We sell robot-building kits to schools and hobbyists, and our customers keep asking for a figure that walks. We need a small servo-driven humanoid robot, sold as a kit, as the main build of next year's range.

1. Volume: 3,000 kits a year.
2. Cost: no more than 320 US dollars a kit, parts and factory work together, battery included.
3. Size and mass: no taller than 320 mm, and no heavier than 1.5 kg with its battery.
4. Movement: it steps forward and sideways, crouches to a right angle at the knees, raises its arms above its shoulders, and stands on one leg for a few seconds while the other kicks. It needn't turn on the spot.
5. Load: 0.1 kg at each hand with the arms held straight out. The hands needn't grip.
6. Power: an 8.4 V rechargeable supply on board and 15 W average draw. It plays for at least half an hour on a charge, and recharges overnight from our existing 12 V adapter.
7. Building: the owner puts it together, repairs it and rebuilds it into other figures with one small cross-head screwdriver. A failed joint drive can be exchanged at home.
8. Senses and control: it notices obstacles 10 to 50 cm ahead, obeys our infrared handset and connects to a PC.
9. Safety: one switch, within reach of a finger while the robot stands, stops every motor.
10. Surroundings: dry rooms, on tables and smooth floors. It will fall over from standing, often, and must survive that.

---

**1. What the joints have to hold**

I budget 1.25 kg but work the loads at 1.35 kg: 0.77 kg for trunk and arms, 0.29 kg for each leg. The movements call for five axes a leg (hip roll and pitch, knee, ankle pitch and roll) and three an arm (shoulder pitch and roll, elbow), sixteen in all. Hip yaw would add two drives and about 0.1 kg, which leaves 50 g under the limit, and turning on the spot isn't asked for.

- Hip roll, on one leg, trunk upright: (0.77 kg × 37.5 mm + 0.29 kg × 71 mm) × 9.81 = 0.49 N m.
- Knee, deepest squat, thigh level: 0.51 kg × 9.81 × 68 mm = 0.34 N m.
- Hip pitch, leg held straight out: 0.26 kg × 9.81 × 85 mm = 0.22 N m.
- Ankle roll, weight only just inside the sole's inner edge: 12.7 N × 32 mm = 0.41 N m, for a moment.
- Ankle pitch, on one leg: 12.4 N × 21 mm = 0.26 N m, so the weight should stay within 21 mm of the axis, fore and aft.
- Shoulder, 0.1 kg at 138 mm plus the arm: 0.19 N m. Elbow: 0.09 N m.

**2. One drive, sixteen times**

A bought hobby servo usually has one shaft end, so each joint would need a bracket and an idler bearing besides. I design one module instead, 42.5 × 31 × 27 mm, whose case is also the skeleton. At 48,000 a year its tools pay, and the cost aim favours one set of them.

A 16 × 11 mm brushed motor drives four spur stages. Class A is 173:1 and class B 238:1. With 6.3 mN m at stall and 92% efficiency a stage:

| Class | Running | Stall | No-load speed | Joints |
|---|---|---|---|---|
| A | 0.26 N m | 0.78 N m | 398°/s | the other twelve |
| B | 0.36 N m | 1.07 N m | 290°/s | hip rolls, knees |

Both first stages add up to 65 teeth of module 0.3, so both fit the same 9.75 mm centres and the same case. Only the motor's pinion and the first gear differ. In class A that gear's pinion carries 6.3 × 4 / 2.4 = 10.5 N a tooth, and moulded acetal keeps it cheap. Class B raises this to 14.4 N, so those four are steel. The output teeth see 1.07 N m / 9.5 mm = 113 N and are sintered steel.

**3. Joints held at both ends**

The aluminium shaft passes through both faces of the case in brass bushes. Fourteen joints are forked on both ends, so the weight doesn't hang on one end of the shaft. The shoulder pitch is the exception: its yoke leaves the chest through one wall. A 24 mm flange, 0.1 mm off the case, takes the knocks there.

Each shaft end has three flats and a round side, so a joint piece goes on one way only and the position sensor's dead gap stays outside the travel. Most sockets are drafted, free at the mouth and 0.015 mm a side tight at the floor: they go on by hand, and an M2 screw draws them home.

**4. Stacking modules to 285 mm**

Every module stands on its flat tail, 30 mm from its axis, by two M2 bolts and a ridge that takes the twist. That sets the proportions:

- Thigh: two modules tail to tail with two 4 mm joints, 30 + 4 + 4 + 30 = 68 mm.
- Trunk: one 3 mm plate between hip roll modules below and shoulder modules above, 63 mm between axes.
- The head's top comes to 285 mm.

The sole is about 45 mm wide. With the weight about 140 mm above the ankle roll axis, 15° of roll shifts it 36 mm, close to the sole's middle at 33 mm.

**5. Power and leads that cross moving hips**

Seven NiMH cells make 8.4 V. Two lithium cells are lighter but give 7.4 V and need balancing. 8.4 V × 1.2 Ah = 10 Wh, which is 40 minutes at 15 W. A 0.4 A charger needs about four hours.

A lead for each motor would take four across each hip. A four-wire bus takes two. I split it into six chains of at most three motors: 3 × 0.95 A = 2.85 A at stall on 8.4 V. Freshly charged, at about 1.4 V a cell, the pack drives 3.3 A through plugs rated for 3 A, so the modules' controllers have to cap the motors' duty then.

**6. Materials and what moulding asks**

- Cases and nearly all load-bearing joint pieces: PA6-GF30, injection moulded, with 0.6° draft. Slides form the flat tails.
- Trunk frame, thigh and shin fronts: PC-ABS. Chest, box, lid and hands: ABS. Cover walls are mostly 1.6 mm.
- Head shell and eyes: infrared-clear PC, so that the handset's receiver and the distance sensor see out.
- Steel gears except the output gear: metal injection moulded, hardened.
- Shafts and bushes: turned.
- Bought: motors, position sensors, needle rollers as gear pins, plugs, battery, distance sensor, radio, switch, screws.

Thread-forming screws are for what is seldom opened: modules, neck, head, hands and main board. The owner's bolts run in nuts, brass inserts and the shafts, which stand repeated use.

**7. Order of building**

1. Module: pins and nuts into the middle case, then board with motor, bottom, greased gears, shaft, top, four long screws.
2. Leg, from the foot up: roll module, ankle cross, shin, thigh, shin front, hip.
3. Shoulder modules with their yokes, then the legs, onto the trunk frame.
4. Chest cover, head, controller box, battery, main board, lid.
5. Arms into the yokes, each closed by its rear arm.

For service, a leg comes off at the hip pitch by two shaft screws, the inner joint arm and two plugs, with the trunk shut.

**8. Check against the brief**

1. Volume: met by the choice of processes; moulding suits 3,000 kits.
2. Cost: not costed; parts, tools and factory work have to be priced against the 320 dollars before release. One module for all joints, acetal gears in twelve of them and moulded joint pieces serve it.
3. Height: met, 285 mm against 320. Mass: 1.25 kg budgeted and 1.35 kg on the heavier estimate, against 1.5 kg; the pieces' masses have to be added up to show it.
4. Movement: the ranges allow it (knee 120°, shoulder roll 160°); gait to be tested. In the squat the knee's 0.34 N m is only 6% under its running torque, on estimated masses, so its motor's heat has to be measured. On one leg the hip roll's 0.49 N m is above its running torque and under half its stall, so this is for seconds only.
5. Hand load: met on torque, 0.19 N m against 0.26. With the arm out sideways, the one-sided socket at the shoulder pitch also takes (0.1 kg × 167 mm + 0.10 kg × 81 mm) × 9.81 = 0.24 N m of bending; that is to be tested.
6. Power: met on paper, 40 minutes and a four-hour charge; the 15 W average is to be tested.
7. Building: met with one screwdriver, as all screws are cross-head and the nuts sit in pockets. To exchange a shoulder pitch drive the controller box, the chest, and the arm and leg on that side have to come off. Thread-forming screws would stand only a limited number of rebuilds there, so four M2 bolts in brass inserts hold the chest, as on the controller box; their thicker bosses, 6.2 mm instead of 4.2, may leave sink marks on the chest's front. If the first mouldings show them, that face needs a texture.
8. Senses: to be tested, the distance sensor through the eye windows and the handset's receiver through the shell. PC: by the radio module and a jack on the main board, both to be tested. The PC and charging jacks have to be drawn in: the model has only their holes and lid notches yet.
9. Switch: met. It cuts all drives, and its lever stands 5 mm clear in a step of the lid.
10. Dry rooms: met; the cases have lips but no seals. Falls: to be tested. There is no slip clutch, so a powered joint that is forced back loads its teeth beyond stall. The controller therefore cuts the drives as soon as its accelerometer feels a fall, though the rotor's inertia still loads the teeth. Before release the drop tests have to be passed; if acetal gears still break in them, they have to be steel as in class B, which costs more.

Still open: travel limits are in software, without stops, so a wrong command can drive links together; fixed stops can't prevent all of that, as some limits depend on other joints' angles, so the controller's limits have to be tested before release. The controller must reduce ankle roll outside −40 to 0° of ankle pitch. Left and right leads differ in length, because the modules aren't mirrored.

design.py (build123d, millimetres) builds the pieces and their assembly, and ends with product, the parts list, where each made piece names the folder of its shop programs. Its other words: bodies: what moves as one, the first standing still; joins: how the copies of a body hold; joints: a tree, each at 0 in the pose drawn; couples: gears, screws, belts and cables; cables: drawn only; order: each copy with the way it comes from, and how far; show: about six seconds of the product at work; beside: lies by the product; limbs: a latch, tab or flap that bends as part of its piece; yearly: how many are made in a year; spec: the ratings, loads, sizes and flows of such a product; drives: what moves each axis; tools: tool points with their payload; balances: it walks, flies, swims or balances. Part 1 of 3:

FILE: design.py
"""Kit humanoid: sixteen bus servo modules, bolted to joint pieces and dressed with moulded covers."""
import math

from build123d import *


# Shop sizes
DRAFT, WALL, ROOM = 0.6, 1.6, 0.3  # draft in degrees, wall of the covers, room between pieces that pass each other
LEAN, SHUT_OFF = math.tan(math.radians(DRAFT)), 3.5  # slope of the draft; draft of edges where the tool's halves shut on each other
PILOT_D, CLEAR_D, SINK_D, SINK_H, BOSS_D = 1.6, 2.3, 4.2, 1.8, 4.4  # pilot, clearance, counterbore and boss of the 2 mm screws
SCREW_D, SHORT_SCREW, LONG_SCREW = 2, 8, 20  # thread-forming, for what the factory shuts once
SHORT_BOLT, BOLT, LONG_BOLT, NUT_FLATS, NUT_T, NUT_PLAY = 6, 8, 20, 4, 1.6, 0.1  # ISO 7045 and ISO 4032, M2, for all that the owner builds and rebuilds
BOLT_SINK_D = 4.5  # at the floor of a counterbore for a bolt that stands in a pair or a pattern
INSERT_D, INSERT_L, INSERT_DEPTH, INSERT_BOSS_D = 3, 3, 5, 6.2  # heat-set M2 inserts, where no nut has room
PILOT_DEPTH, LEAD_IN, PLUG_PLAY = 7, 0.3, 0.05
SOCKET_GRIP = 0.015  # a side, at the floor of a drafted socket: it goes on by hand, its screw draws it home, and it pulls off again
SPIGOT_D, SPIGOT_H, TAPER, TAPER_PLAY = 3, 1.2, 10, 0.04  # tapered spigots and ridges take the shear off the screws
CLIP_W, CLIP_T = 5.2, 1.4  # width and wall of the cable clips
SEAM_W, SEAM_DEPTH = 0.6, 0.3  # the V of the seam lines on the covers

# Servo module: z along the output shaft from the mid-plane, x toward the tail
CASE_R, CASE_ARCH, CASE_TAIL, CASE_HALF = 15.5, 3, 30, 13.5
CASE_WALL, CASE_SKIN, LIP_IN, LIP_H = 1.6, 1.3, 0.85, 0.8
LOW_SEAM, HIGH_SEAM, DECK_LOW, DECK_TOP = -10.2, 2.5, 0.9, 2.0
CASE_SCREWS = [(x, y) for x in (1.8, 26.9) for y in (-12.4, 12.4)]
TAIL_PITCH, RIDGE_L, RIDGE_W, RIDGE_H, RIDGE_ROOM = 8, 13, 4, 0.8, 0.1  # every module stands on its whole flat tail, by two bolts and a ridge
TAIL_DEPTH, TAIL_LOW, TAIL_NUT_X, TAIL_BOLT_END = 6.3, -3.3, 28.3, 24.5  # the block that holds the tail's two nuts, and the face they bear on
TAIL_GRIP = 2.3  # under a short tail bolt's head; the longer bolt goes through FRAME_T
SHAFT_D, SHAFT_FIT, SHAFT_BODY_D, SHAFT_SHOULDER, SHAFT_END = 6, 0.04, 7, 11.35, 18.5
END_FLATS, END_FLATS_FROM, KEY_FLATS, POT_FLAT_TO = 4.5, 13.6, 6.2, -7.4
THREAD_D, THREAD_PITCH, THREAD_DEPTH, TAP_DRILL_DEPTH, CENTRE_D, SHAFT_CHAMFER, BODY_CHAMFER = 2, 0.4, 5.5, 7, 2.5, 0.3, 0.2
HUB_FACE, HUB_D, HUB_FLOOR = CASE_HALF + ROOM, 11, 2
BUSH_OD, BUSH_FLANGE_D, BUSH_FLANGE, BUSH_PRESS, BUSH_CHAMFER = 8, 9.6, 0.7, 0.06, 0.2  # held between case and shaft shoulder by its flange
PIN_A_D, PIN_A_Z, PIN_A_L, PIN_B_D, PIN_B_Z, PIN_B_L = 2, -1.1, 13.8, 1.5, 1.6, 9.8  # needle rollers, DIN 5402-3, never longer than this
PIN_PRESS, PIN_PLAY, PIN_WALL, PIN_ROOM = 0.015, 0.03, 0.8, 0.3  # the pins are pressed into the deck and slide into the top, with room over their ends
MOTOR_D, MOTOR_L, MOTOR_BOSS_D, MOTOR_SHAFT_D, MOTOR_TAG_PITCH, MOTOR_RING_H = 16, 11, 5, 1, 12, 3
POT_D, POT_H, POT_ROTOR_D, POT_FLOAT = 12.2, 2.4, 8.6, 0.3  # the rotor floats in its body, and so follows the shaft
BOARD_T, BOARD_Z, FLOOR_RELIEF, CROPPED = 0.8, -11, 0.4, 1  # solder tails are cropped to 1 under every board
BOARD_POSTS, BOARD_POST_D, BOARD_PEG_D, BOARD_HOLE_D, TAG_HOLE_D = [(-8.2, 0), (25.6, 0)], 3, 1.6, 1.7, 1.2
SOCKET_XS, SOCKET_MOUTH, BAY_BACK, BAY_WALL = (9.4, 19.5), 12, 11, 1.2  # the plugs lie sunk in a bay, open to finger and thumb

# Spur train, 20 degree involute: (module, pinion teeth, wheel teeth)
STAGE_1 = {"A": (0.3, 13, 52), "B": (0.3, 10, 55)}  # 173:1 in class A, 238:1 in class B
STAGE_2, STAGE_3, STAGE_4 = (0.4, 12, 39), (0.3, 14, 54), (0.5, 11, 38)
SHIFT, BACKLASH, PRESSURE_ANGLE = 0.35, 0.07, 20
LEVELS = [(2.25, 3.35), (3.8, 5.7), (6.15, 7.65), (8.1, 10.9)]  # the wheels' faces
THRUST_GAP, END_FLOAT = 0.05, 0.15  # under each gear, and over the last on its pin
GEAR_PLAY, WEB_HOLES, WEB_HOLE_D, WEB_CIRCLE = 0.06, 6, 2.6, 9.8  # of every gear's bore; lightening holes in the steel wheels
GEAR_GATE_R = 3.6  # where the moulded gears are gated, on the wheel's underside
TO_PIN_A, TO_PIN_B, TO_MOTOR = 24, -35, -65  # lines of centres: output to pin A, pin A to pin B and to the motor
GREASE = "synthetic lithium gear grease with PTFE, NLGI 2, safe on acetal and nylon"  # 0.4 g a module: pins, bores, thrust faces, teeth and bushes


def polar(r, angle, centre=(0, 0)):
    return centre[0] + r * math.cos(math.radians(angle)), centre[1] + r * math.sin(math.radians(angle))


def centres(stage):
    return stage[0] * (stage[1] + stage[2]) / 2


PIN_A = polar(centres(STAGE_4), TO_PIN_A)
PIN_B = polar(centres(STAGE_3), TO_PIN_B, PIN_A)
MOTOR_AT = polar(centres(STAGE_1["A"]), TO_MOTOR, PIN_A)
TAIL_HOLES = [(-TAIL_PITCH / 2, 0), (TAIL_PITCH / 2, 0)]

# Hirose DF3 side-entry socket and plug, four pins at 2 mm, for the bus; JST ZH, at 1.5 mm, for the head; XT30PW-M for the battery
BUS_W, BUS_L, BUS_H, BUS_DEPTH, BUS_PITCH, BUS_PINS_BACK, BUS_HOLE_D, PLUG_PROUD = 10, 7.6, 4.8, 4.9, 2, 6.25, 0.8, 2
PLUG_ROW = LOW_SEAM + BUS_H / 2
ZH_W, ZH_L, ZH_H, ZH_DEPTH = 9, 6, 3.7, 3.6
RIBBON_T, POWER_WIRE_D = 1.2, 1.8  # four-wire flat bus cable, 24 AWG; battery wire, 18 AWG
XT_W, XT_L, XT_H, XT_PITCH, XT_PINS_BACK, XT_DEPTH, XT_PROUD = 10.2, 9.1, 5.2, 5, 13.1, 6, 6
XT_HOLE_D, XT_LUG_PITCH, XT_LUGS_BACK, XT_LUG_HOLE_D = 1.9, 11, 3.1, 1
PLUG_GRIP = 0.01

# Joint pieces
DISC_D, DISC_HOLES, DISC_CIRCLE, DISC_HOLE_D, DISC_FACE = 20, 8, 15, 1.6, 23
ARM_FACE, ARM_T, ARM_REACH, ARM_PITCH, ARM_WAIST, ARM_END = 17, 3, 22.6, 7.6, 8, 2.7  # joint arm
ANKLE_CROSS_R, ANKLE_GUSSET, ANKLE_WEB_TOP, HIP_BRIDGE_UP, ROLL_FACE, ROLL_FLOOR = 6.9, 17.6, 13.5, 7, 26, 1.5  # cross joints; the roll module's face behind the pitch axis
ROLL_REACH, ROLL_ARM_T, ROLL_ARM_W, ROLL_ARM_END = 19, 4.5, 9.6, 21.8  # a bar reaches past each roll module to an arm on its rear shaft end
BAR_FROM, BAR_TO, BAR_W = 16.1, 22, 7  # section of a bar at its end, along and across its reach
ANKLE_BAR_ANGLE, HIP_BAR_ANGLE, YOKE_BAR_ANGLE = 66, 210, 180  # where the bars lie about the roll axis, from outward toward up
LEAD_WAY = 19.2  # room from a pitch axis for the leads, swung right back
BLOCK_END, BLOCK_W, BLOCK_HALF, TAB_L = 42, 15.5, 12.8, 5
PLUG_W, PLUG_T, PLUG_FROM, PLUG_TIP, LOCK_X = 12, 7.5, 35, 35.2, 38.5

# Axes of the left side
LEG_X, LEG_Y, LEG_HALF = 33, -6, 21.8
HIP_Z, KNEE_Z, ANKLE_Z = 145, 77, 24
HIP_ROLL_X, HIP_ROLL_Z, ANKLE_ROLL_X, ANKLE_ROLL_Z = 37.5, 159, 42.5, 19.5
SHOULDER_X, SHOULDER_Y, SHOULDER_Z = 36, -11.5, 222
ROLL_X, ROLL_Z, ARM_OUT = 81, 226, 10
ELBOW_DOWN, ELBOW_FORWARD, ELBOW_BEND = 62.5, 10.5, 69
SHIN_TILT, KNEE_ARM_TILT, HIP_ARM_TILT, ANKLE_ARM_TILT = 30, 45, 20, 10
HIP_TRAVEL, ANKLE_TRAVEL = (-45, 90), (-55, 55)

# Arm
YOKE_DISC_FROM, YOKE_WEB_TO, YOKE_STEP_TO, YOKE_PLATE_L = 19.6, 28.5, 26, 21
FLANGE_D, FLANGE_TO, FLANGE_RIM, FLANGE_GAP = 24, 16.7, 3, 0.1  # inside the chest the yoke's greased flange leans on the module when the arm is knocked
LINK_NOSE, LINK_FOOT, LINK_HOLE_X, ELBOW_TRAVEL = 11, ELBOW_DOWN - CASE_R - 0.4, 44.3, 90  # the link ends clear of the forearm's swing
TENON, TENON_L, EYE_HALF = 5.4, 3.4, 5.3
CRANK_L, CRANK_ANGLE, CRANK_T, POST_D, POST_FLOOR = 36, 234, 2.8, 8.6, 8
BLOCK_PLAY, STEM_PLAY = 0.15, 0.12  # a side, at the mouths of the drafted pockets
HAND_W, HAND_BASE, HAND_SKEW = 20, 48.5, 12
HAND_OUTSIDE = [(45.5, -14), (50.4, 9), (71, 9), (75.5, -14)]
HAND_INSIDE = [(71.6, -14.6), (67.7, 5), (53.6, 5), (49.4, -14.6)]
GROOVES, GROOVE_PITCH, GROOVE_W, GROOVE_L, GROOVE_DEPTH = 4, 4.6, 1.8, 11, 0.7
STEM_W, STEM_T, STEM_FROM, STEM_SCREW_X, WRIST_W = 8, 4.2, 43.4, 41.6, 10.4

# Thigh, from the hip pitch axis: (y, z); four numbers are an arc through the first two
HOOD_R, HOOD_HALF, HOOD_BACK = CASE_R + ROOM + WALL, 16, -9  # the pelvis's roll over each hip swings with its thigh
THIGH_FRONT = [(-16.7, 2), (-27.2, -29.3), (-27.6, -33.5), (-17.4, -59), (-17.9, -64, -16, -72)]
THIGH_INSIDE = [(-14.5, -71.6), (-16.3, -64, -15.8, -58.6), (-26, -33.2), (-25.6, -29.6), (-15.2, 1.4)]
THIGH_BACK = [(-3.3, -14), (-7.4, -24.3), (-10.7, -31), (-10.7, -41), (-8, -51)]
THIGH_DISC_R, THIGH_RIB_T, THIGH_SPINE = DISC_D / 2 + 0.5, 1, (-52, -8)  # thin ribs carry the cover, so that its face doesn't sink
JOINT_T, JOINT_BACK, JOINT_SPIGOT, EAR_X, EAR_Y, EAR_T = 4, 14, (10, 7.5), 16.5, -6.5, 2.4  # two tail joints, back to back, join the thigh's modules
SIDE_PLATE_T, SIDE_PLATE_TOP, STUD_D, STUD_HOLE_D, STUDS = 1, -10, 2.4, 2.5, [(-13.5, -18), (-15.5, -45)]

# Shin, from the ankle axis
SHIN_FRONT, SHIN_TOP, SHIN_BAND, CHEEK_IN, CHEEK_T, CAP_T = -33.5, 51.2, (24.2, 49.2), 22.8, 1.8, 1.8
CHEEK_BACK = [(8, 40.5), (10.5, 38), (10.5, 19), (5.5, 17), (-2, 13), (-9, 7.5), (-13.5, -1), (-14.5, -6.2)]  # cut back to clear the rolling heel
CHEEK_TIP, CHEEK_NOTCH_R = (-16.8, -6.6), 12
SHIN_BOSS_X, SHIN_BOSS_Z, APRON_Y, APRON_T, LUG_T, FRAME_T = 19.2, 28, -26.5, 1.5, 2.2, 3

# Foot, from the floor under the ankle
SOLE_HALF, SOLE_T, TOE_Y, HEEL_Y, HEEL_H, HEEL_CORNER = 22.3, 3, -41, 55.3, 38, (2.3, 14)
SOLE_RELIEF, RELIEF_DEPTH = (-9, 0, -10, 6), 1.2  # clears the ankle pitch module, rolled right in
SOLE_BEVEL, SOLE_EDGE = (-14, -28, -4), 1  # the sole's inner edge thins under the cheek's tip: from this x, between these y
HEEL_CHAMFER = (13, 10)  # along and down; the heel's inner wall passes under the cheek with the toes down

# Trunk, in the product's own frame
TRUNK_HALF, TRUNK_SEAM, CHEST_TOP, CHEST_R, CHEST_CENTRE = 55.2, 3, 243.3, 72, (33.3, 213)
PELVIS_R, PELVIS_CENTRE, PELVIS_HALF, PELVIS_LOW_HALF = 12, (-10, 145), 9.4, 5
CHEST_HEM, SIDE_HEM, SIDE_NOTCH = 168.4, 172, (-8.5, 178.5)  # the hems clear the hips' travel
BOX_TOP, BOX_LOW, BOX_DRAFT, BOX_FLOOR_FROM = 238.5, 134, DRAFT, 38
FRAME_Z, FRAME_HALF, FRAME_FRONT, FRAME_LOW_WALL, FRAME_RIB = HIP_ROLL_Z + CASE_TAIL, 52, -29, -22, 2
BOX_BACK = LEG_Y + ROLL_FACE + 2 * CASE_HALF + ROOM
CHEST_SCREWS = [(x, z) for x in (-9, 9) for z in (182, 228)]
CHEST_BOSS_D, CHEST_RIB_T, CHEST_FLOOR = 4.2, 0.9, 1.2  # the bosses are cored down into the wall, so that the chest sinks less
CABLE_NOTCH, CABLE_NOTCH_DEPTH, ARM_LEAD_Y = (200, 207), 5, 6.8
BOX_SCREWS = [(x, z) for x in (-48, 48) for z in (196, 214)]
LID_SCREWS = [(x, z) for x in (-47, 47) for z in (142, 226)]
LID_HALF, LID_LOW, LID_TOP, LID_DEPTH, LID_DRAFT, LID_SEAT = 53.3, 134.7, 237, 15, 9, 2
MAIN_W, MAIN_H, MAIN_T, MAIN_Z, MAIN_STANDOFF = 98, 42, 1.6, 170, 4.6
MAIN_HOLES = [(x, y) for x in (-17, 17) for y in (-10, 10)]
MAIN_SOCKETS = {"left arm": (-24, 1), "right arm": (37.5, 1), "left hip": (-16.5, -1), "right hip": (16.5, -1),
                "left knee": (-5.5, -1), "right knee": (5.5, -1)}  # (x, edge)
BATTERY_SOCKET_X, HEAD_SOCKET_X, BUTTONS, MICROPHONE_AT = 5, -37, [(24.4, -16.5), (33.2, -16.5)], (44.5, 1)
LAMPS, BUTTON_H, RADIO_PORT = [(25, -10), (29, -10), (33, -10)], 3.8, (25.2, 13.2)
SWITCH_AT, SWITCH_HOLE_D, FINGER_ROOM = (45.5, -13), 0.9, (6, 10)  # the power switch, and the room beside and along its lever
KEY_W, KEY_L, KEY_SLOT, KEY_GAP, KEY_TILT = 5.4, 14, 1, 0.4, 3.1
JACKS, JACK_PEGS = {"PC": (-42, -13), "charge": (-44.5, 2)}, {"PC": (1.7, (2.5, -4.5)), "charge": (1, (3.15, -1.85))}
JACK_NOTCH, JACK_NOTCH_FROM = 12.4, 48  # for plugs with grips up to 11 across
PACK_W, PACK_D, PACK_H, PACK_Y, PACK_PLAY, PACK_RIB_X, PAD_T = 68, 29, 32, 14, 0.5, 25, 2  # seven 2/3 A cells

# Power switch: a stock slide switch
SLIDE_SWITCH_L = 8.5  # body length along the travel
SLIDE_SWITCH_W = 3.7  # body width
SLIDE_SWITCH_H = 3.5  # body height, along the lever
SLIDE_SWITCH_TURN = 0  # 0: lever up from the board, 90: lever level with the board
SLIDE_SWITCH_MID = 1.75  # height of the body's middle above the board
SLIDE_SWITCH_LEVER = 5  # how far the lever stands out
SLIDE_SWITCH_LEVER_X = 2  # lever size along the travel
SLIDE_SWITCH_LEVER_Y = 1.5  # lever size across
SLIDE_SWITCH_TRAVEL = 2  # travel from one position to the next
SLIDE_SWITCH_WAYS = 2  # positions
SLIDE_SWITCH_PINS = [[-2.5, 0], [0, 0], [2.5, 0]]  # pins' places on the board, x and y
SLIDE_SWITCH_PEGS = []  # x of the frame's solder legs, if it has them
SLIDE_SWITCH_PIN = 0.6  # pin width

# Neck and head
COLLAR_HALF, COLLAR_TOP, COLLAR_BACK, COLLAR_CORNER, COLLAR_NOSE = 9.6, 252, 4.5, -12, -15
NECK_HALF, NECK_FRONT, NECK_BACK, NECK_WALL, NECK_CHAMFER = 6, -11, 3, 2.2, 1.2
NECK_SCREWS, TONGUE_HALF, TONGUE_Y, TONGUE_T, TONGUE_Z, LEAD_SLOT = [(-2.4, -5), (2.4, -5)], 7, -11.5, 2.4, 237.6, 3
TONGUE_SCREWS, TONGUE_BORE_TO = [(-4, TONGUE_Z), (4, TONGUE_Z)], -23
HEAD_HALF, HEAD_FRONT, HEAD_BACK, HEAD_Z, HEAD_H, HEAD_R, HEAD_WALL = 30, -36.5, 37.5, 265, 20, 2.5, WALL
EYE_X, EYE_Z, EYE_D, EYE_PROUD, EYE_CHAMFER, EYE_SEAT_D, LENS_D = 14.6, 10, 7.4, 1.6, 0.7, 6.6, 3
HEAD_SCREWS = [(x, y) for x in (-23, 23) for y in (-16, 30)]
SENSOR_SCREWS, SENSOR_SEAT, SENSOR_LUG, BASE_T, HEAD_SINK = [(-10, -17), (10, -17)], 8, 1.6, 1.8, 5
RADIO_AT, RADIO_W, RADIO_D, RADIO_H = (99, 13.5), 22, 21, 3
RADIO_SOCKET = [(4 + (k - 1.5) * 2, 8) for k in range(4)]  # entered from below by the main board's 2 mm pin header

PLANES = {"x": (Plane.YZ, Vector(1, 0, 0)), "y": (Plane.XZ, Vector(0, 1, 0)), "z": (Plane.XY, Vector(0, 0, 1))}
FAR = 300
HERE, EX, EY, EZ = Location(), Vector(1, 0, 0), Vector(0, 1, 0), Vector(0, 0, 1)


def rect(u0, u1, v0, v1, r=0):
    with BuildSketch(mode=Mode.PRIVATE) as sketch:
        with Locations(((u0 + u1) / 2, (v0 + v1) / 2)):
            Rectangle(abs(u1 - u0), abs(v1 - v0))
        if r:
            fillet(sketch.vertices(), r)
    return sketch.sketch


def square(side, at=(0, 0)):
    return rect(at[0] - side / 2, at[0] + side / 2, at[1] - side / 2, at[1] + side / 2)


def rounds(d, places=((0, 0),)):
    with BuildSketch(mode=Mode.PRIVATE) as sketch:
        with Locations(*places):
            Circle(d / 2)
    return sketch.sketch


def outline(*corners):
    """A closed outline; a corner of four numbers is reached on an arc through its first two."""
    edges, here = [], corners[0]
    for corner in [*corners[1:], corners[0]]:
        if len(corner) == 4:
            edges.append(Edge.make_three_point_arc(here, corner[:2], corner[2:]))
        elif math.dist(here, corner) > 1e-6:
            edges.append(Edge.make_line(here, corner))
        here = corner[-2:]
    face = Face(Wire(edges))
    return Sketch([face if face.normal_at().Z > 0 else -face])


def tool(axis, sketch, start, end, draft=0):
    """A sketch extruded along x (drawn in y, z), y (x, z) or z (x, y); with draft it narrows toward its end."""
    plane, unit = PLANES[axis]
    way, solids = unit * math.copysign(1, end - start), []
    for face in sketch.faces():
        solid = extrude(Pos(unit * start) * (plane * face), abs(end - start), dir=way, mode=Mode.PRIVATE).solid()
        sides = [side for side in solid.faces() if abs(side.normal_at().dot(way)) < 0.5]
        solids.append(solid.draft(sides, Plane(unit * start, z_dir=way), draft) if draft else solid)
    return Part(Compound(solids).wrapped)


def pad(axis, sketch, start, end, draft=0, mode=Mode.ADD):
    add(tool(axis, sketch, start, end, draft), mode=mode)


def pocket(axis, sketch, start, end, draft=0):
    pad(axis, sketch, start, end, draft, Mode.SUBTRACT)


def two_way(axis, sketch, half, middle=0):
    """A profile drafted both ways from its parting plane."""
    return tool(axis, sketch, middle, middle + half, DRAFT) + tool(axis, sketch, middle, middle - half, DRAFT)


def lead_in(axis, mouth_outline, mouth, way):
    pocket(axis, mouth_outline, mouth, mouth + math.copysign(LEAD_IN, way), 45)


def seats(axis, d, places, mouth, floor):
    """Round holes with a lead-in."""
    pocket(axis, rounds(d, places), mouth, floor)
    lead_in(axis, rounds(d + 2 * LEAD_IN, places), mouth, floor - mouth)


def peg(axis, sketch, foot, tip):
    """A pad with a lead-in at its tip."""
    shoulder = tip - math.copysign(LEAD_IN, tip - foot)
    pad(axis, sketch, foot, shoulder)
    pad(axis, sketch, shoulder, tip, 45)


def spigots(axis, d, places, face, way):
    pad(axis, rounds(d, places), face - way * ROOM, face)
    pad(axis, rounds(d, places), face, face + way * SPIGOT_H, TAPER)


def spigot_seats(axis, d, places, face, way):
    pocket(axis, rounds(d + TAPER_PLAY, places), face, face + way * SPIGOT_H, TAPER)


def tail_ridge(play=0, reach=RIDGE_L / 2, high=RIDGE_H):
    """The ridge across a module's tail, or with play its groove, in the module's frame; it widens toward +y, where a groove may run out."""
    flank = [(y, (RIDGE_W + play) / 2 + y * LEAN) for y in (-(RIDGE_L + play) / 2, reach + play / 2)]
    return tool("x", outline(*flank, *[(y, -z) for y, z in reversed(flank)]), CASE_TAIL - ROOM, CASE_TAIL + high, TAPER)


def tail_groove(module=HERE, reach=RIDGE_L / 2):
    """Deeper than the ridge, so that the flat faces bear."""
    add(module * tail_ridge(TAPER_PLAY, reach, RIDGE_H + RIDGE_ROOM), mode=Mode.SUBTRACT)


def hexagon(flats, at=(0, 0), turn=0):
    return outline(*[polar(flats / math.sqrt(3), turn + 60 * k, at) for k in range(6)])


def insert_holes(axis, places, face, way, depth=INSERT_DEPTH):
    pocket(axis, rounds(INSERT_D, places), face, face + way * depth)


def seam(at, way=1):
    """Section of a seam line that is sunk toward +v, or with way -1 toward -v."""
    u, v = at
    return outline((u - SEAM_W, v - way * SEAM_DEPTH), (u + SEAM_W, v - way * SEAM_DEPTH), (u, v + way * SEAM_DEPTH))


def shaft_end(grown=0):
    """Section of a shaft end: three flats, and on +x the round side, by which a joint piece goes on one way only."""
    half, r = END_FLATS / 2 + grown, (SHAFT_D - SHAFT_FIT) / 2 + grown
    x = math.sqrt(r * r - half * half)
    return outline((-half, -half), (x, -half), (r, 0, x, half), (-half, half))


def push_socket(axis, section, place, mouth, floor, grip=SOCKET_GRIP):
    """A drafted socket with a lead-in for section(grown): free at its mouth, and without play at its floor."""
    grown = abs(floor - mouth) * LEAN - grip
    pocket(axis, place * section(grown), mouth, floor, DRAFT)
    lead_in(axis, place * section(grown + LEAD_IN), mouth, floor - mouth)


def shaft_socket(axis, mouth, way, at=(0, 0), turn=0):
    """The socket for a module's shaft end, its round side at that angle, with the hole for the M2 screw."""
    push_socket(axis, shaft_end, Pos(*at) * Rot(0, 0, turn), mouth, mouth + way * (SHAFT_END - HUB_FACE))
    pocket(axis, rounds(CLEAR_D, [at]), mouth, mouth + way * (DISC_FACE - HUB_FACE))


def bar_section(at, angle, grown=0, to=BAR_TO):
    return Pos(*at) * Rot(0, 0, angle) * rect(BAR_FROM - grown, to + grown, -BAR_W / 2 - grown, BAR_W / 2 + grown)


def roll_bar(at, angle, root, end):
    """The bar along y whose tapered end sits in the channel of a roll arm."""
    pad("y", bar_section(at, angle), end, root, -DRAFT)
    pad("y", bar_section(at, angle), end, end + SPIGOT_H, TAPER)
    insert_holes("y", [polar(ROLL_REACH, angle, at)], end + SPIGOT_H, -1)


def lever(hub_d, hub, eye_d, eye):
    """The outline round two circles."""
    line = math.degrees(math.atan2(eye[1] - hub[1], eye[0] - hub[0]))
    flank = math.degrees(math.acos((hub_d - eye_d) / 2 / math.dist(hub, eye)))
    on_hub, on_eye = (lambda turn: polar(hub_d / 2, line + turn, hub)), (lambda turn: polar(eye_d / 2, line + turn, eye))
    return outline(on_hub(flank), (*on_hub(180), *on_hub(-flank)), on_eye(-flank), (*on_eye(0), *on_eye(flank)))


def frame(origin, x, z):
    return Location(Plane(origin, x, z))


def leaning(angle):
    """A direction in (y, z), from +y toward +z."""
    return Vector(0, *polar(1, angle))


def disc_holes(at=(0, 0), turn=0):
    return rounds(DISC_HOLE_D, [polar(DISC_CIRCLE / 2, turn + (k + 0.5) * 360 / DISC_HOLES, at) for k in range(DISC_HOLES)])


def teeth(stage, pinion):
    """The involute outline of a stage's pinion or wheel with fully rounded roots, a tooth on +x; the wheel gives the backlash."""
    module, count, shift = stage[0], stage[1 if pinion else 2], SHIFT if pinion else -SHIFT
    angle, pitch_r = math.radians(PRESSURE_ANGLE), module * count / 2
    base_r, tip_r, root_r = pitch_r * math.cos(angle), pitch_r + module * (1 + shift), pitch_r - module * (1.25 - shift)
    thick = module * (math.pi / 2 + 2 * shift * math.tan(angle)) - (0 if pinion else BACKLASH)

    def half(r):
        slope = math.acos(min(base_r / r, 1))
        return math.degrees(thick / 2 / pitch_r + math.tan(angle) - angle - math.tan(slope) + slope)

    gap, fillet_r = 180 / count, module / 2
    for _ in range(12):  # the root's circle touches both flanks
        fillet_r = min(base_r, root_r + fillet_r) * math.radians(gap - half(root_r + fillet_r))
    roll = math.sqrt(max((root_r + fillet_r) ** 2 - base_r ** 2, 0)) - fillet_r
    low_r = math.hypot(base_r, max(roll, 0))
    mid_r, corners = (low_r + tip_r) / 2, [polar(low_r, -half(low_r))]
    for k in range(count):
        at = 2 * gap * k
        corners += [(*polar(mid_r, at - half(mid_r)), *polar(tip_r, at - half(tip_r))), polar(tip_r, at + half(tip_r)),
                    (*polar(mid_r, at + half(mid_r)), *polar(low_r, at + half(low_r))),
                    (*polar(root_r, at + gap), *polar(low_r, at + 2 * gap - half(low_r)))]
    return outline(*corners)


# ---------------------------------------------------------------- servo module

def case_outline(inset=0, tail=CASE_TAIL):
    r, tail = CASE_R - inset, tail - inset
    return outline((tail, r), (CASE_ARCH, r), (CASE_ARCH - r, 0, CASE_ARCH, -r), (tail, -r))


def case_block(end):
    """Drafted from the upper seam, but for the tail, which is flat."""
    pad("z", case_outline(0, CASE_TAIL + 1), HIGH_SEAM, end, DRAFT)
    pocket("x", rect(-FAR, FAR, -FAR, FAR), CASE_TAIL, FAR)


def case_room(boss_r=SINK_D / 2, inset=CASE_WALL):
    """The room inside the case's wall, less the four screw pillars."""
    room = case_outline(inset)
    for x, y in CASE_SCREWS:
        room -= rect(x - boss_r, x + boss_r if x < CASE_R else FAR, y - math.copysign(boss_r, y), math.copysign(FAR, y), boss_r - 0.1)
    return room


def plug_bay(back, grown=0):
    return rect(SOCKET_XS[0] - BUS_W / 2 - 0.1 - grown, SOCKET_XS[1] + BUS_W / 2 + 0.1 + grown, back - grown, CASE_R + 1)


def bush_seat(way):
    seats("z", BUSH_OD - BUSH_PRESS, [(0, 0)], way * (CASE_HALF - CASE_SKIN), way * CASE_HALF)


PINS = [(PIN_A, PIN_A_D, PIN_A_Z, PIN_A_L), (PIN_B, PIN_B_D, PIN_B_Z, PIN_B_L)]


def make_case_top():
    ceiling = CASE_HALF - CASE_SKIN
    with BuildPart() as top:
        case_block(CASE_HALF)
        pocket("z", case_room(), HIGH_SEAM, ceiling, DRAFT)
        pocket("z", case_outline(LIP_IN - PLUG_PLAY), HIGH_SEAM, HIGH_SEAM + LIP_H)
        # blind seats, which shut the gear pins in and keep the gears down
        for (at, d, low, length), gear_top, wall in zip(PINS, (LEVELS[3][1], LEVELS[2][1]), (1.3, 1)):
            pad("z", rounds(d + 2 * wall, [at]), ceiling, gear_top + END_FLOAT, 1)
            seats("z", d + PIN_PLAY, [at], gear_top + END_FLOAT, low + length + PIN_ROOM)
        for way in (-1, 1):  # ribs that keep the tail's nuts in their slots
            y0, y1 = way * (TAIL_PITCH / 2 + 0.1), way * (TAIL_PITCH / 2 + 1.4)
            pad("z", rect(TAIL_NUT_X - 1, CASE_TAIL - 1, y0, y1), ceiling, HIGH_SEAM + LIP_H + 0.1, DRAFT)
            pad("z", rect(TAIL_NUT_X - 0.9, TAIL_NUT_X, y0 + way * 0.1, y1 - way * 0.1), HIGH_SEAM + LIP_H + 0.1, HIGH_SEAM)
        pocket("z", rounds(PILOT_D, CASE_SCREWS), HIGH_SEAM, ceiling - 1)
        bush_seat(1)
    return top.part


def tail_nut_slots():
    """Open to the top, with a V for the nut to lie in, and a notch behind for the bolt's end."""
    half, back, slots = (NUT_FLATS + NUT_PLAY) / 2, TAIL_NUT_X - NUT_T - NUT_PLAY, []
    for y, _ in TAIL_HOLES:
        slots += [tool("x", hexagon(2 * half, (y, 0), 30) + rect(y - half, y + half, 0, HIGH_SEAM), TAIL_NUT_X, back),
                  tool("x", rounds(CLEAR_D, [(y, 0)]) + rect(y - CLEAR_D / 2, y + CLEAR_D / 2, 0, HIGH_SEAM), back, TAIL_BOLT_END)]
    return slots


def make_case_middle():
    under, socket_top = DECK_LOW - MOTOR_RING_H, LOW_SEAM + BUS_H + 0.1
    with BuildPart() as middle:
        case_block(LOW_SEAM)
        peg("z", case_outline(LIP_IN), HIGH_SEAM, HIGH_SEAM + LIP_H)
        add(tail_ridge())
        pocket("z", case_room(), HIGH_SEAM + LIP_H, DECK_TOP)
        pocket("z", case_room(), LOW_SEAM, DECK_LOW, DRAFT)
        pocket("z", case_outline(LIP_IN + 0.05), LOW_SEAM, LOW_SEAM + LIP_H)
        # the plugs' bay, whose back wall comes down on the sockets
        pad("z", plug_bay(BAY_BACK, BAY_WALL) & case_outline(1), DECK_LOW, socket_top, DRAFT)
        pocket("z", plug_bay(BAY_BACK), LOW_SEAM, DECK_LOW, DRAFT)
        # motor seat and the block for the tail's nuts, under the deck
        pad("z", rounds(MOTOR_D + 2.4, [MOTOR_AT]) + rounds(PIN_A_D + 2.6, [PIN_A]), DECK_LOW, under)
        pad("z", rect(CASE_TAIL - TAIL_DEPTH, CASE_TAIL - 1, -TAIL_PITCH / 2 - 3.2, TAIL_PITCH / 2 + 3.2), DECK_LOW, TAIL_LOW, DRAFT)
        seats("z", MOTOR_D + 0.1, [MOTOR_AT], under, DECK_LOW)
        pocket("z", rounds(MOTOR_BOSS_D + 0.1, [MOTOR_AT]), DECK_LOW, DECK_TOP)
        pocket("z", rounds(SHAFT_BODY_D + 2 * ROOM), DECK_LOW, DECK_TOP)
        pocket("z", rounds(2 * GEAR_GATE_R + 2, [PIN_A]) - rounds(2 * GEAR_GATE_R - 2, [PIN_A]), DECK_TOP, DECK_TOP - ROOM)  # clears the first gear's gate
        # posts for the board: a round peg centres the position sensor, a flatted one clocks the board
        pad("z", rounds(BOARD_POST_D + 0.2, BOARD_POSTS), DECK_LOW, LOW_SEAM, DRAFT)
        for (x, y), half in zip(BOARD_POSTS, (BOARD_PEG_D, 0.6)):
            pad("z", rect(x, x + math.copysign(BOARD_POST_D + 0.2, x), -1, 1), DECK_LOW, LOW_SEAM + LIP_H + 0.1, DRAFT)  # rib to the wall
            peg("z", rounds(BOARD_PEG_D, [(x, y)]) & rect(x - half, x + half, -FAR, FAR), LOW_SEAM, BOARD_Z - LEAD_IN)
        # thrust faces and seats of the gear pins
        for (at, d, low, _), (face, _), wall in zip(PINS, LEVELS, (1.3, PIN_WALL)):
            pad("z", rounds(d + 2 * wall, [at]), DECK_TOP, face - THRUST_GAP)
            seats("z", d - PIN_PRESS, [at], face - THRUST_GAP, low)
        pocket("z", rounds(CLEAR_D + 0.2, CASE_SCREWS), LOW_SEAM, HIGH_SEAM + LIP_H, DRAFT)
        add(tail_nut_slots(), mode=Mode.SUBTRACT)
        pocket("x", rounds(CLEAR_D, TAIL_HOLES), CASE_TAIL + RIDGE_H, TAIL_NUT_X)
    return middle.part


BOARD_RESTS = [(-10.6, 0), (27.9, 0)]


def make_case_bottom():
    floor, rests = CASE_SKIN - CASE_HALF, BOARD_Z - 0.1
    with BuildPart() as bottom:
        pad("z", case_outline(0.1), LOW_SEAM, -CASE_HALF, DRAFT)
        peg("z", case_outline(LIP_IN + 0.1), LOW_SEAM, LOW_SEAM + LIP_H)
        pocket("z", case_room(SINK_D / 2, CASE_WALL + 0.1), LOW_SEAM + LIP_H, LOW_SEAM)
        pocket("z", case_room(SINK_D / 2 + 0.8, CASE_WALL + 0.1), LOW_SEAM, floor)
        pocket("z", rect(5.2, 26.5, -9, 9.5, 1) + rect(9, 22, -12, 0, 1), floor, floor - FLOOR_RELIEF)  # room for the electronics and the solder tails
        pad("z", rounds(2.6, BOARD_RESTS) + (plug_bay(SOCKET_MOUTH, BAY_WALL) & case_outline(1)), floor, rests)
        pocket("z", plug_bay(BAY_BACK), LOW_SEAM + LIP_H, rests)
        pocket("z", plug_bay(SOCKET_MOUTH), rests, -CASE_HALF)
        pocket("z", rounds(CLEAR_D, CASE_SCREWS), -CASE_HALF, 0)
        pocket("z", rounds(SINK_D, CASE_SCREWS), -CASE_HALF, SINK_H - CASE_HALF)
        bush_seat(-1)
    return bottom.part


def compound_gear(wheel, pinion, level, top, pin_d, lightened=True):
    low, high = LEVELS[level]
    with BuildPart() as gear:
        pad("z", teeth(wheel, False), 0, high - low)
        pad("z", teeth(pinion, True), high - low, top - low)
        seats("z", pin_d + GEAR_PLAY, [(0, 0)], 0, top - low)
        if lightened:
            pocket("z", rounds(WEB_HOLE_D, [polar(WEB_CIRCLE / 2, (k + 0.5) * 360 / WEB_HOLES) for k in range(WEB_HOLES)]), 0, high - low)
    return gear.part


def make_first_gear_a():
    return compound_gear(STAGE_1["A"], STAGE_2, 0, LEVELS[2][0] - THRUST_GAP, PIN_A_D, lightened=False)


def make_first_gear_b():
    return compound_gear(STAGE_1["B"], STAGE_2, 0, LEVELS[2][0] - THRUST_GAP, PIN_A_D)


def make_second_gear():
    return compound_gear(STAGE_2, STAGE_3, 1, LEVELS[2][1], PIN_B_D)


def make_third_gear():
    return compound_gear(STAGE_3, STAGE_4, 2, LEVELS[3][1], PIN_A_D)


OUTPUT_GEAR_W = LEVELS[3][1] - LEVELS[3][0]


def output_gear_bore():
    """Keyed on the shaft's four flats; retaining compound fills the play."""
    return rounds(SHAFT_BODY_D + GEAR_PLAY) & square(KEY_FLATS + GEAR_PLAY)


def make_output_gear():
    with BuildPart() as gear:
        pad("z", teeth(STAGE_4, False), 0, OUTPUT_GEAR_W)
        pocket("z", output_gear_bore(), 0, OUTPUT_GEAR_W)
    return gear.part


def shaft_profile():
    """(radius, z) of one half of the shaft, from its end inward."""
    r = (SHAFT_D - SHAFT_FIT) / 2
    return [(r - SHAFT_CHAMFER, SHAFT_END), (r, SHAFT_END - SHAFT_CHAMFER), (r, SHAFT_SHOULDER),
            (SHAFT_BODY_D / 2 - BODY_CHAMFER, SHAFT_SHOULDER), (SHAFT_BODY_D / 2, SHAFT_SHOULDER - BODY_CHAMFER)]


def sensor_flat(grown=0):
    """The shaft's body with the one flat that turns the position sensor, opposite the ends' round side."""
    return rounds(SHAFT_BODY_D + 2 * grown) & rect(-KEY_FLATS / 2 - grown, FAR, -FAR, FAR)


def make_output_shaft():
    drill_r = (THREAD_D - THREAD_PITCH) / 2
    bore = [(0, SHAFT_END - TAP_DRILL_DEPTH - 0.6 * drill_r), (drill_r, SHAFT_END - TAP_DRILL_DEPTH), (drill_r, SHAFT_END - THREAD_DEPTH),
            (THREAD_D / 2, SHAFT_END - THREAD_DEPTH), (THREAD_D / 2, SHAFT_END - (CENTRE_D - THREAD_D) / 2 * math.sqrt(3)), (CENTRE_D / 2, SHAFT_END)]
    half = bore + shaft_profile()
    with BuildPart() as shaft:
        revolve(Plane.XZ * outline(*half, *[(r, -z) for r, z in reversed(half)]), Axis.Z)
        for way in (-1, 1):
            pocket("z", square(2 * SHAFT_BODY_D) - rect(-END_FLATS / 2, FAR, -END_FLATS / 2, END_FLATS / 2), way * END_FLATS_FROM, way * SHAFT_END)
        pocket("z", square(2 * SHAFT_BODY_D) - square(KEY_FLATS), LEVELS[3][0], SHAFT_END)
        pocket("z", rect(-KEY_FLATS / 2, -FAR, -FAR, FAR), POT_FLAT_TO, -SHAFT_END)
    return shaft.part


def make_bush():
    with BuildPart() as bush:
        pad("z", rounds(BUSH_OD), 0, CASE_SKIN)
        pad("z", rounds(BUSH_FLANGE_D), 0, -BUSH_FLANGE)
        chamfer(bush.edges().sort_by(Axis.Z)[-1], BUSH_CHAMFER)
        pocket("z", rounds(SHAFT_D), -BUSH_FLANGE, CASE_SKIN)
    return bush.part


def make_pin(d, length):
    with BuildPart() as pin:
        pad("z", rounds(d), 0, length)
        chamfer(pin.edges().filter_by(GeomType.CIRCLE), 0.15)
    return pin.part


MOTOR_TAGS = [(0, -MOTOR_TAG_PITCH / 2), (0, MOTOR_TAG_PITCH / 2)]


def make_motor():
    with BuildPart() as motor:
        pad("z", rounds(MOTOR_D), 0, -MOTOR_L)
        pad("z", rounds(MOTOR_BOSS_D), 0, 0.9)
        pad("z", rounds(0.8, MOTOR_TAGS), -MOTOR_L, -MOTOR_L - BOARD_T - 0.7)
        pocket("z", rounds(11), -1, 2.4 - MOTOR_L)
        pocket("z", rounds(MOTOR_SHAFT_D + 0.04), 1, 0.6 - MOTOR_L)
    return motor.part


def make_motor_rotor(grade):
    low, high = LEVELS[0]
    with BuildPart() as rotor:
        pad("z", rounds(MOTOR_SHAFT_D), 0.7 - MOTOR_L, high - DECK_LOW)
        pad("z", rounds(10.4), -1.1, 2.5 - MOTOR_L)
        pad("z", teeth(STAGE_1[grade], True), low - 0.1 - DECK_LOW, high + 0.05 - DECK_LOW)
    return rotor.part


def make_potentiometer():
    """Its track is live for 166 degrees each way from the shaft's round side pointing at the module's nose; no joint turns it beyond 145."""
    with BuildPart() as body:
        pad("z", rounds(POT_D), 0, POT_H)
        pocket("z", rounds(POT_ROTOR_D + POT_FLOAT), 0, POT_H)
        pocket("z", rounds(POT_ROTOR_D + 1.6 + POT_FLOAT), 0.7, POT_H - 0.7)
    return body.part


def make_potentiometer_rotor():
    with BuildPart() as rotor:
        pad("z", rounds(POT_ROTOR_D), 0.1, POT_H - 0.1)
        pad("z", rounds(POT_ROTOR_D + 1.6), 0.8, POT_H - 0.8)
        pocket("z", sensor_flat(0.01), 0, POT_H)
        lead_in("z", sensor_flat(LEAD_IN), POT_H - 0.1, -1)
    return rotor.part


def bus_pins(x=0, mouth=0, way=1):
    """From pin 1, the supply."""
    return [(x + (1.5 - k) * BUS_PITCH * way, mouth - way * BUS_PINS_BACK) for k in range(4)]


def module_board_outline():
    return case_room(SINK_D / 2 + 1, CASE_WALL + ROOM) - rounds(SHAFT_BODY_D + 1) - rect(0, CASE_TAIL, SOCKET_MOUTH, FAR) - rounds(BOARD_HOLE_D, BOARD_POSTS)


def make_module_board():
    with BuildPart() as board:
        pad("z", module_board_outline(), 0, BOARD_T)
        pocket("z", rounds(BUS_HOLE_D, [pin for x in SOCKET_XS for pin in bus_pins(x, SOCKET_MOUTH)]), 0, BOARD_T)
        pocket("z", Pos(*MOTOR_AT) * rounds(TAG_HOLE_D, MOTOR_TAGS), 0, BOARD_T)
    return board.part


def plug_nose(wide, high, grip=0):
    """Section of a plug's nose, with the rib that keys it."""
    return rect(0.6 - wide / 2 - grip, wide / 2 - 0.6 + grip, 0.6, high - 0.7) + rect(-1.6, 1.6, 1, high - 0.2)


def lead_plug(wide, high, depth):
    with BuildPart() as plug:
        pad("y", plug_nose(wide, high, PLUG_GRIP), 0, -depth)
        pad("y", rect(0.15 - wide / 2, wide / 2 - 0.15, 0.2, high - 0.2), 0, PLUG_PROUD)
    return plug.part


def make_bus_socket():
    with BuildPart() as socket:
        pad("y", rect(-BUS_W / 2, BUS_W / 2, 0, BUS_H), 0, -BUS_L)
        pocket("y", plug_nose(BUS_W, BUS_H), 0, -BUS_DEPTH)
        for pin in bus_pins():
            pad("z", square(0.5, pin), 0, -BOARD_T - CROPPED)
    return socket.part


def make_bus_plug():
    return lead_plug(BUS_W, BUS_H, BUS_DEPTH)


def make_head_socket():
    with BuildPart() as socket:
        pad("y", rect(-ZH_W / 2, ZH_W / 2, 0, ZH_H), 0, -ZH_L)
        pocket("y", plug_nose(ZH_W, ZH_H), 0, -ZH_DEPTH)
    return socket.part


def make_head_plug():
    return lead_plug(ZH_W, ZH_H, ZH_DEPTH)


def xt_nose(grip=0):
    half, low, high = 4.3 + grip, 0.8, XT_H - 0.8
    return outline((-half, low), (3, low), (half, 2), (half, XT_H - 2), (3, high), (-half, high))


XT_PINS = [(-XT_PITCH / 2, -XT_PINS_BACK), (XT_PITCH / 2, -XT_PINS_BACK)]
XT_LUGS = [(-XT_LUG_PITCH / 2, -XT_LUGS_BACK), (XT_LUG_PITCH / 2, -XT_LUGS_BACK)]


def make_battery_socket():
    pin_d, tails = XT_HOLE_D - 0.3, -MAIN_T - CROPPED
    with BuildPart() as socket:
        pad("y", rect(-XT_W / 2, XT_W / 2, 0, XT_H), 0, -XT_L)
        pad("y", rect(-XT_LUG_PITCH / 2 - 1.1, XT_LUG_PITCH / 2 + 1.1, 0, 2), 1.5 - XT_LUGS_BACK, -1.5 - XT_LUGS_BACK)
        pocket("y", xt_nose(), 0, -XT_DEPTH)
        pad("y", rounds(pin_d, [(x, XT_H / 2) for x, _ in XT_PINS]), -XT_L, -XT_PINS_BACK - 1)
        pad("z", rounds(pin_d - 0.1, XT_PINS), XT_H / 2, tails)
        pad("z", rounds(XT_LUG_HOLE_D - 0.2, XT_LUGS), 0, tails)
    return socket.part


def make_battery_plug():
    with BuildPart() as plug:
        pad("y", xt_nose(PLUG_GRIP), 0, -XT_DEPTH)
        pad("y", rect(-XT_W / 2, XT_W / 2, 0, XT_H), 0, XT_PROUD)
    return plug.part


def make_screw(length, tapping=True):
    """Pan head, cross recess: a thread-forming screw for plastics, or ISO 7045 M2."""
    head_r, point = (1.9, 1.6) if tapping else (2, 0.24)
    with BuildPart() as screw:
        revolve(Plane.XZ * outline((0, -length), (0.2 if tapping else 0.75, -length), (SCREW_D / 2, point - length), (SCREW_D / 2, 0),
                                   (head_r, 0), (head_r, 0.9), (1.25, 1.6), (0, 1.6)), Axis.Z)
        pocket("z", rect(-1, 1, -0.25, 0.25) + rect(-0.25, 0.25, -1, 1), 1.6, 0.8)
    return screw.part


def make_nut():
    with BuildPart() as nut:
        pad("z", hexagon(NUT_FLATS), 0, NUT_T)
        pocket("z", rounds(SCREW_D), 0, NUT_T)
    return nut.part


def make_insert():
    with BuildPart() as insert:
        pad("z", rounds(INSERT_D) - rounds(SCREW_D), 0, -INSERT_L)
    return insert.part


# ---------------------------------------------------------------- arms

def block_pockets():
    near, far = PLUG_T / 2 + WALL, BLOCK_HALF - WALL
    return rect(WALL - BLOCK_W / 2, BLOCK_W / 2 - WALL, near, far, 0.8) + rect(WALL - BLOCK_W / 2, BLOCK_W / 2 - WALL, -near, -far, 0.8)

def make_socket_block():
    """Is screwed to a module's tail and takes a plug-in joint piece; in the module's frame."""
    half = BLOCK_W / 2
    with BuildPart() as block:
        pad("x", rect(-half, half, -CASE_HALF, CASE_HALF), CASE_TAIL, BLOCK_END, DRAFT)
        add(tool("x", rect(-FAR, FAR, -BLOCK_HALF, BLOCK_HALF), CASE_TAIL, BLOCK_END, DRAFT)
            + tool("z", outline((CASE_TAIL, -half), (CASE_TAIL + TAB_L, 0, CASE_TAIL, half)), -FAR, FAR), mode=Mode.INTERSECT)
        pocket("x", block_pockets(), CASE_TAIL, BLOCK_END - WALL, 1)
        wide, thick = PLUG_W / 2 + BLOCK_PLAY, PLUG_T / 2 + BLOCK_PLAY
        pocket("x", rect(-wide, wide, -thick, thick), BLOCK_END, PLUG_FROM, DRAFT)
        pocket("x", rect(-wide - LEAD_IN, wide + LEAD_IN, -thick - LEAD_IN, thick + LEAD_IN), BLOCK_END, BLOCK_END - 2 * LEAD_IN, 45)
        tail_groove()
        pocket("x", rounds(BOLT_SINK_D, TAIL_HOLES), CASE_TAIL + FRAME_T, BLOCK_END, -DRAFT)  # they run on up the socket's ends, and let the heads by
        pocket("x", rounds(CLEAR_D, TAIL_HOLES), CASE_TAIL, PLUG_FROM)
        pocket("y", rounds(CLEAR_D, [(LOCK_X, 0)]), PLUG_W / 2, BLOCK_W)
    return block.part


def yoke_plate():
    """The front plate in (x, z) from the pitch module: round about the roll axis, rising outward with the arm."""
    r = DISC_D / 2
    return Pos(*YOKE_ROLL) * Rot(0, 0, ARM_OUT) * outline((-YOKE_PLATE_L, -r), (0, -r), (r, 0, 0, r), (-YOKE_PLATE_L, r))


YOKE_ROLL = (ROLL_X - SHOULDER_X, ROLL_Z - SHOULDER_Z)
HUB_SEAT = SHAFT_END + HUB_FLOOR  # where a shaft screw's head bears
YOKE_FRONT, YOKE_CORE_D, YOKE_CORE_TO = -HUB_SEAT, 13, 22.5


def disc_coring(toward):
    """The hollow between a disc's hub and rim, less a spoke."""
    return rounds(DISC_D - 2.6) - rounds(HUB_D) - Rot(0, 0, toward) * rect(0, FAR, -ARM_WAIST / 2 - 0.6, ARM_WAIST / 2 + 0.6)


def make_shoulder_yoke_left():
    """Hangs on the pitch shaft (x), and forks the roll shaft (y) with a roll arm."""
    with BuildPart() as yoke:
        pad("x", rounds(FLANGE_D), HUB_FACE, FLANGE_TO + 1)
        pad("x", rounds(FLANGE_D) - rounds(FLANGE_D - 2 * FLANGE_RIM), HUB_FACE, CASE_HALF + FLANGE_GAP)
        pad("x", rounds(DISC_D), FLANGE_TO + 1, YOKE_WEB_TO)
        for way in (-1, 1):  # the neck that passes the chest's wall
            add(tool("y", rect(FLANGE_TO, YOKE_DISC_FROM, -FLANGE_D, FLANGE_D), 0, way * FLANGE_D, -DRAFT) - tool("x", rounds(HUB_D), 0, FAR), mode=Mode.SUBTRACT)
        pad("y", yoke_plate(), 0, YOKE_FRONT, DRAFT)
        # room for the upper arm and its leads, behind the plate
        pocket("z", outline((YOKE_WEB_TO, -HUB_FACE), (FAR, -HUB_FACE), (FAR, DISC_D), (YOKE_STEP_TO - 0.3, DISC_D), (YOKE_STEP_TO, 3), (YOKE_WEB_TO - 0.3, 0.5)), -FAR, FAR)
        roll_bar(YOKE_ROLL, YOKE_BAR_ANGLE, 0, HUB_FACE)
        pad("y", bar_section(YOKE_ROLL, YOKE_BAR_ANGLE, HUB_FACE * LEAN) & rect(YOKE_STEP_TO, FAR, -FAR, FAR), 0, -HUB_FACE, -DRAFT)  # its root runs on to the plate
        shaft_socket("x", HUB_FACE, 1, turn=90)
        pocket("x", rounds(YOKE_CORE_D), YOKE_WEB_TO + 1, YOKE_CORE_TO, 1)
        pocket("x", rounds(SINK_D + 0.2), YOKE_CORE_TO, HUB_SEAT)
        shaft_socket("y", -HUB_FACE, -1, YOKE_ROLL, YOKE_BAR_ANGLE)
        pocket("y", disc_holes(YOKE_ROLL, ARM_OUT), -HUB_FACE, YOKE_FRONT)
        hollows = Pos(*YOKE_ROLL) * Rot(0, 0, ARM_OUT) * (rect(-18, -DISC_D / 2 - 0.4, -8, 8, 1) + disc_coring(180))
        pocket("y", hollows & rect(YOKE_ROLL[0] - BAR_FROM + ROOM, FAR, -FAR, FAR), -HUB_FACE, YOKE_FRONT + 2.2, 1)
        # the disc's rim shows as a groove in the plate
        rim = rounds(DISC_D + 0.9, [YOKE_ROLL]) - rounds(DISC_D - 0.7, [YOKE_ROLL])
        pocket("y", rim & rect(0, YOKE_ROLL[0] + 2, -FAR, FAR), YOKE_FRONT, YOKE_FRONT + 0.6)
    return yoke.part


def make_shoulder_yoke_right():
    return mirror(make_shoulder_yoke_left(), Plane.YZ)


ELBOW_AT, TENON_SEAT = (ELBOW_DOWN, ELBOW_FORWARD), PLUG_W / 2 - TENON_L - 0.2
TENON_AT = polar(CRANK_L, CRANK_ANGLE, ELBOW_AT)


def make_elbow_link():
    """Plugs into the upper arm's block and reaches behind it, clear of the forearm's swing; in the upper arm module's frame."""
    half, (x, z) = PLUG_T / 2, TENON_AT
    with BuildPart() as link:
        add(two_way("y", outline((PLUG_TIP, -half), (PLUG_TIP, half), (BLOCK_END, half), (BLOCK_END, LINK_NOSE), (LINK_FOOT, LINK_NOSE), (LINK_FOOT, z - EYE_HALF),
                                 (x - EYE_HALF, z - EYE_HALF), (x - EYE_HALF, z + EYE_HALF), (BLOCK_END, z + EYE_HALF), (BLOCK_END, -half)), PLUG_W / 2))
        for way in (-1, 1):
            pocket("y", rect(BLOCK_END, FAR, 0, FAR) + rect(0, FAR, half, FAR), way * half, way * FAR)
            pocket("y", rect(BLOCK_END - 0.4, LINK_FOOT - 1.8, -1.6, 1.8, 1), way * PLUG_W / 2, way * 1.5, 1)  # cored from both sides
            push_socket("y", lambda grown: square(TENON + 2 * grown), Pos(*TENON_AT) * Rot(0, 0, CRANK_ANGLE), way * PLUG_W / 2, way * TENON_SEAT, SOCKET_GRIP + 0.005)
            insert_holes("y", [(LOCK_X, 0)], way * PLUG_W / 2, -way)
        # clip for the elbow's lead
        pad("y", rect(x - 3, x + 3, z - EYE_HALF + 1, z - EYE_HALF - RIBBON_T - CLIP_T), 0, -2.5)
        pad("y", rect(x - 3, x + 3, z - EYE_HALF - RIBBON_T, z - EYE_HALF - RIBBON_T - CLIP_T), 0, CLIP_W, DRAFT)
        pocket("y", rounds(CLEAR_D, [TENON_AT]), -FAR, FAR)
        pocket("z", rounds(DISC_HOLE_D, [(LINK_HOLE_X, 0)]), LINK_NOSE, half)
    return link.part


def make_elbow_crank():
    """One of the two that fork the forearm's shaft and are bolted through the elbow link; z from the forearm's mid-plane."""
    post, outside = (CRANK_L, 0), HUB_FACE + CRANK_T
    with BuildPart() as crank:
        pad("z", lever(HUB_D, (0, 0), POST_D + 0.2, post), HUB_FACE, outside, DRAFT)
        pad("z", rounds(HUB_D - 0.4), outside, HUB_SEAT, 1)
        pad("z", rounds(POST_D, [post]), HUB_FACE, PLUG_W / 2, DRAFT)
        peg("z", square(TENON, post), PLUG_W / 2, PLUG_W / 2 - TENON_L)
        pocket("z", hexagon(NUT_FLATS + 2 * NUT_PLAY, post), POST_FLOOR, outside, -DRAFT)  # takes the bolt's head or its nut
        pocket("z", rounds(CLEAR_D, [post]), 0, POST_FLOOR)
        shaft_socket("z", HUB_FACE, 1)
    return crank.part


def hand_base(z):
    return HAND_BASE + z * math.tan(math.radians(HAND_SKEW))


def make_wrist_joint():
    half = PLUG_T / 2
    with BuildPart() as wrist:
        pad("x", rect(-PLUG_W / 2, PLUG_W / 2, -half, half), BLOCK_END, PLUG_FROM, DRAFT)
        pad("x", rect(-WRIST_W / 2, WRIST_W / 2, -half, half), BLOCK_END, HAND_BASE + 2, DRAFT)
        pocket("y", outline((hand_base(-PLUG_T), -PLUG_T), (FAR, -PLUG_T), (FAR, PLUG_T), (hand_base(PLUG_T), PLUG_T)), -FAR, FAR)
        pocket("x", rect(-STEM_W / 2 - STEM_PLAY, STEM_W / 2 + STEM_PLAY, -STEM_T / 2 - STEM_PLAY, STEM_T / 2 + STEM_PLAY), HAND_BASE + 2, STEM_FROM, DRAFT)
        pocket("x", rounds(SINK_D + 0.2), PLUG_FROM, STEM_SCREW_X, DRAFT)
        pocket("x", rounds(CLEAR_D), STEM_SCREW_X, STEM_FROM)
        pocket("y", rounds(INSERT_D, [(LOCK_X, 0)]), -FAR, FAR)
    return wrist.part


def finger_grooves():
    (x0, z0), (x1, z1) = HAND_OUTSIDE[2:]
    root = z1 + GROOVE_L
    at_root = x1 + (x0 - x1) * GROOVE_L / (z0 - z1)
    section = outline((x1 - GROOVE_DEPTH + 0.2, z1 - 1), (at_root - GROOVE_DEPTH, root), (x1 + 2, root), (x1 + 2, z1 - 1))
    ys = [(k - (GROOVES - 1) / 2) * GROOVE_PITCH for k in range(GROOVES)]
    return [tool("y", section, y - GROOVE_W / 2, y + GROOVE_W / 2) for y in ys]


def make_hand():
    """A bent plate with its stem; in the forearm module's frame."""
    with BuildPart() as hand:
        with BuildSketch(mode=Mode.PRIVATE) as bent:
            add(outline(*HAND_OUTSIDE, *HAND_INSIDE))
            fillet([v for v in bent.vertices() if v.Y > 8], 2.5)
            fillet([v for v in bent.vertices() if v.Y < -13], 1)
        add(two_way("y", bent.sketch, HAND_W / 2))
        add(two_way("y", rect(STEM_FROM + 0.4, HAND_BASE + 2, -STEM_T / 2, STEM_T / 2), STEM_W / 2))
        pad("x", rect(-STEM_W / 2, STEM_W / 2, 0.05 - STEM_T / 2, STEM_T / 2 - 0.05), STEM_FROM + 0.5, STEM_FROM, 45)  # lead-in
        pocket("x", rounds(PILOT_D), STEM_FROM, STEM_FROM + PILOT_DEPTH)
        add(finger_grooves(), mode=Mode.SUBTRACT)
    return hand.part


# ---------------------------------------------------------------- legs

ARM_HOLES = [(ARM_REACH, -ARM_PITCH / 2), (ARM_REACH, ARM_PITCH / 2)]


def arm_holes(angle, centre=(0, 0)):
    """Where the screws of a joint arm lie when it points at that angle."""
    return [polar(y, angle + 90, polar(x, angle, centre)) for x, y in ARM_HOLES]


def make_joint_arm():
    """The perforated disc on a shaft end, with the arm that is bolted over a spigot of the next link; z from the module's mid-plane."""
    waist, wide, end = ARM_WAIST / 2, ARM_PITCH / 2 + ARM_END, ARM_REACH + ARM_END
    with BuildPart() as arm:
        pad("z", rounds(DISC_D), ARM_FACE, DISC_FACE, DRAFT)
        pad("z", outline((0, -waist), (16, -waist), (20, -wide), (ARM_REACH, -wide), (end - 0.8, 0.8 - wide, end, -ARM_PITCH / 2), (end, ARM_PITCH / 2),
                         (end - 0.8, wide - 0.8, ARM_REACH, wide), (20, wide), (16, waist), (0, waist)), ARM_FACE, ARM_FACE + ARM_T, DRAFT)
        pocket("z", disc_coring(0), ARM_FACE, DISC_FACE - 2.5, 1)
        pad("z", rounds(HUB_D), ARM_FACE, HUB_FACE, 1)
        shaft_socket("z", HUB_FACE, 1)
        pocket("z", rounds(SINK_D + 0.3), DISC_FACE, HUB_SEAT, 1)
        pocket("z", disc_holes() + rounds(CLEAR_D, ARM_HOLES), ARM_FACE, DISC_FACE)
        spigot_seats("z", SPIGOT_D, [(ARM_REACH, 0)], ARM_FACE, 1)
    return arm.part


def arm_foot(axis, places, way, depth=INSERT_DEPTH):
    """The holes for a joint arm's two inserts, and the spigot between them."""
    spigots(axis, SPIGOT_D, [tuple((a + b) / 2 for a, b in zip(*places))], way * ARM_FACE, way)
    insert_holes(axis, places, way * ARM_FACE, -way, depth)
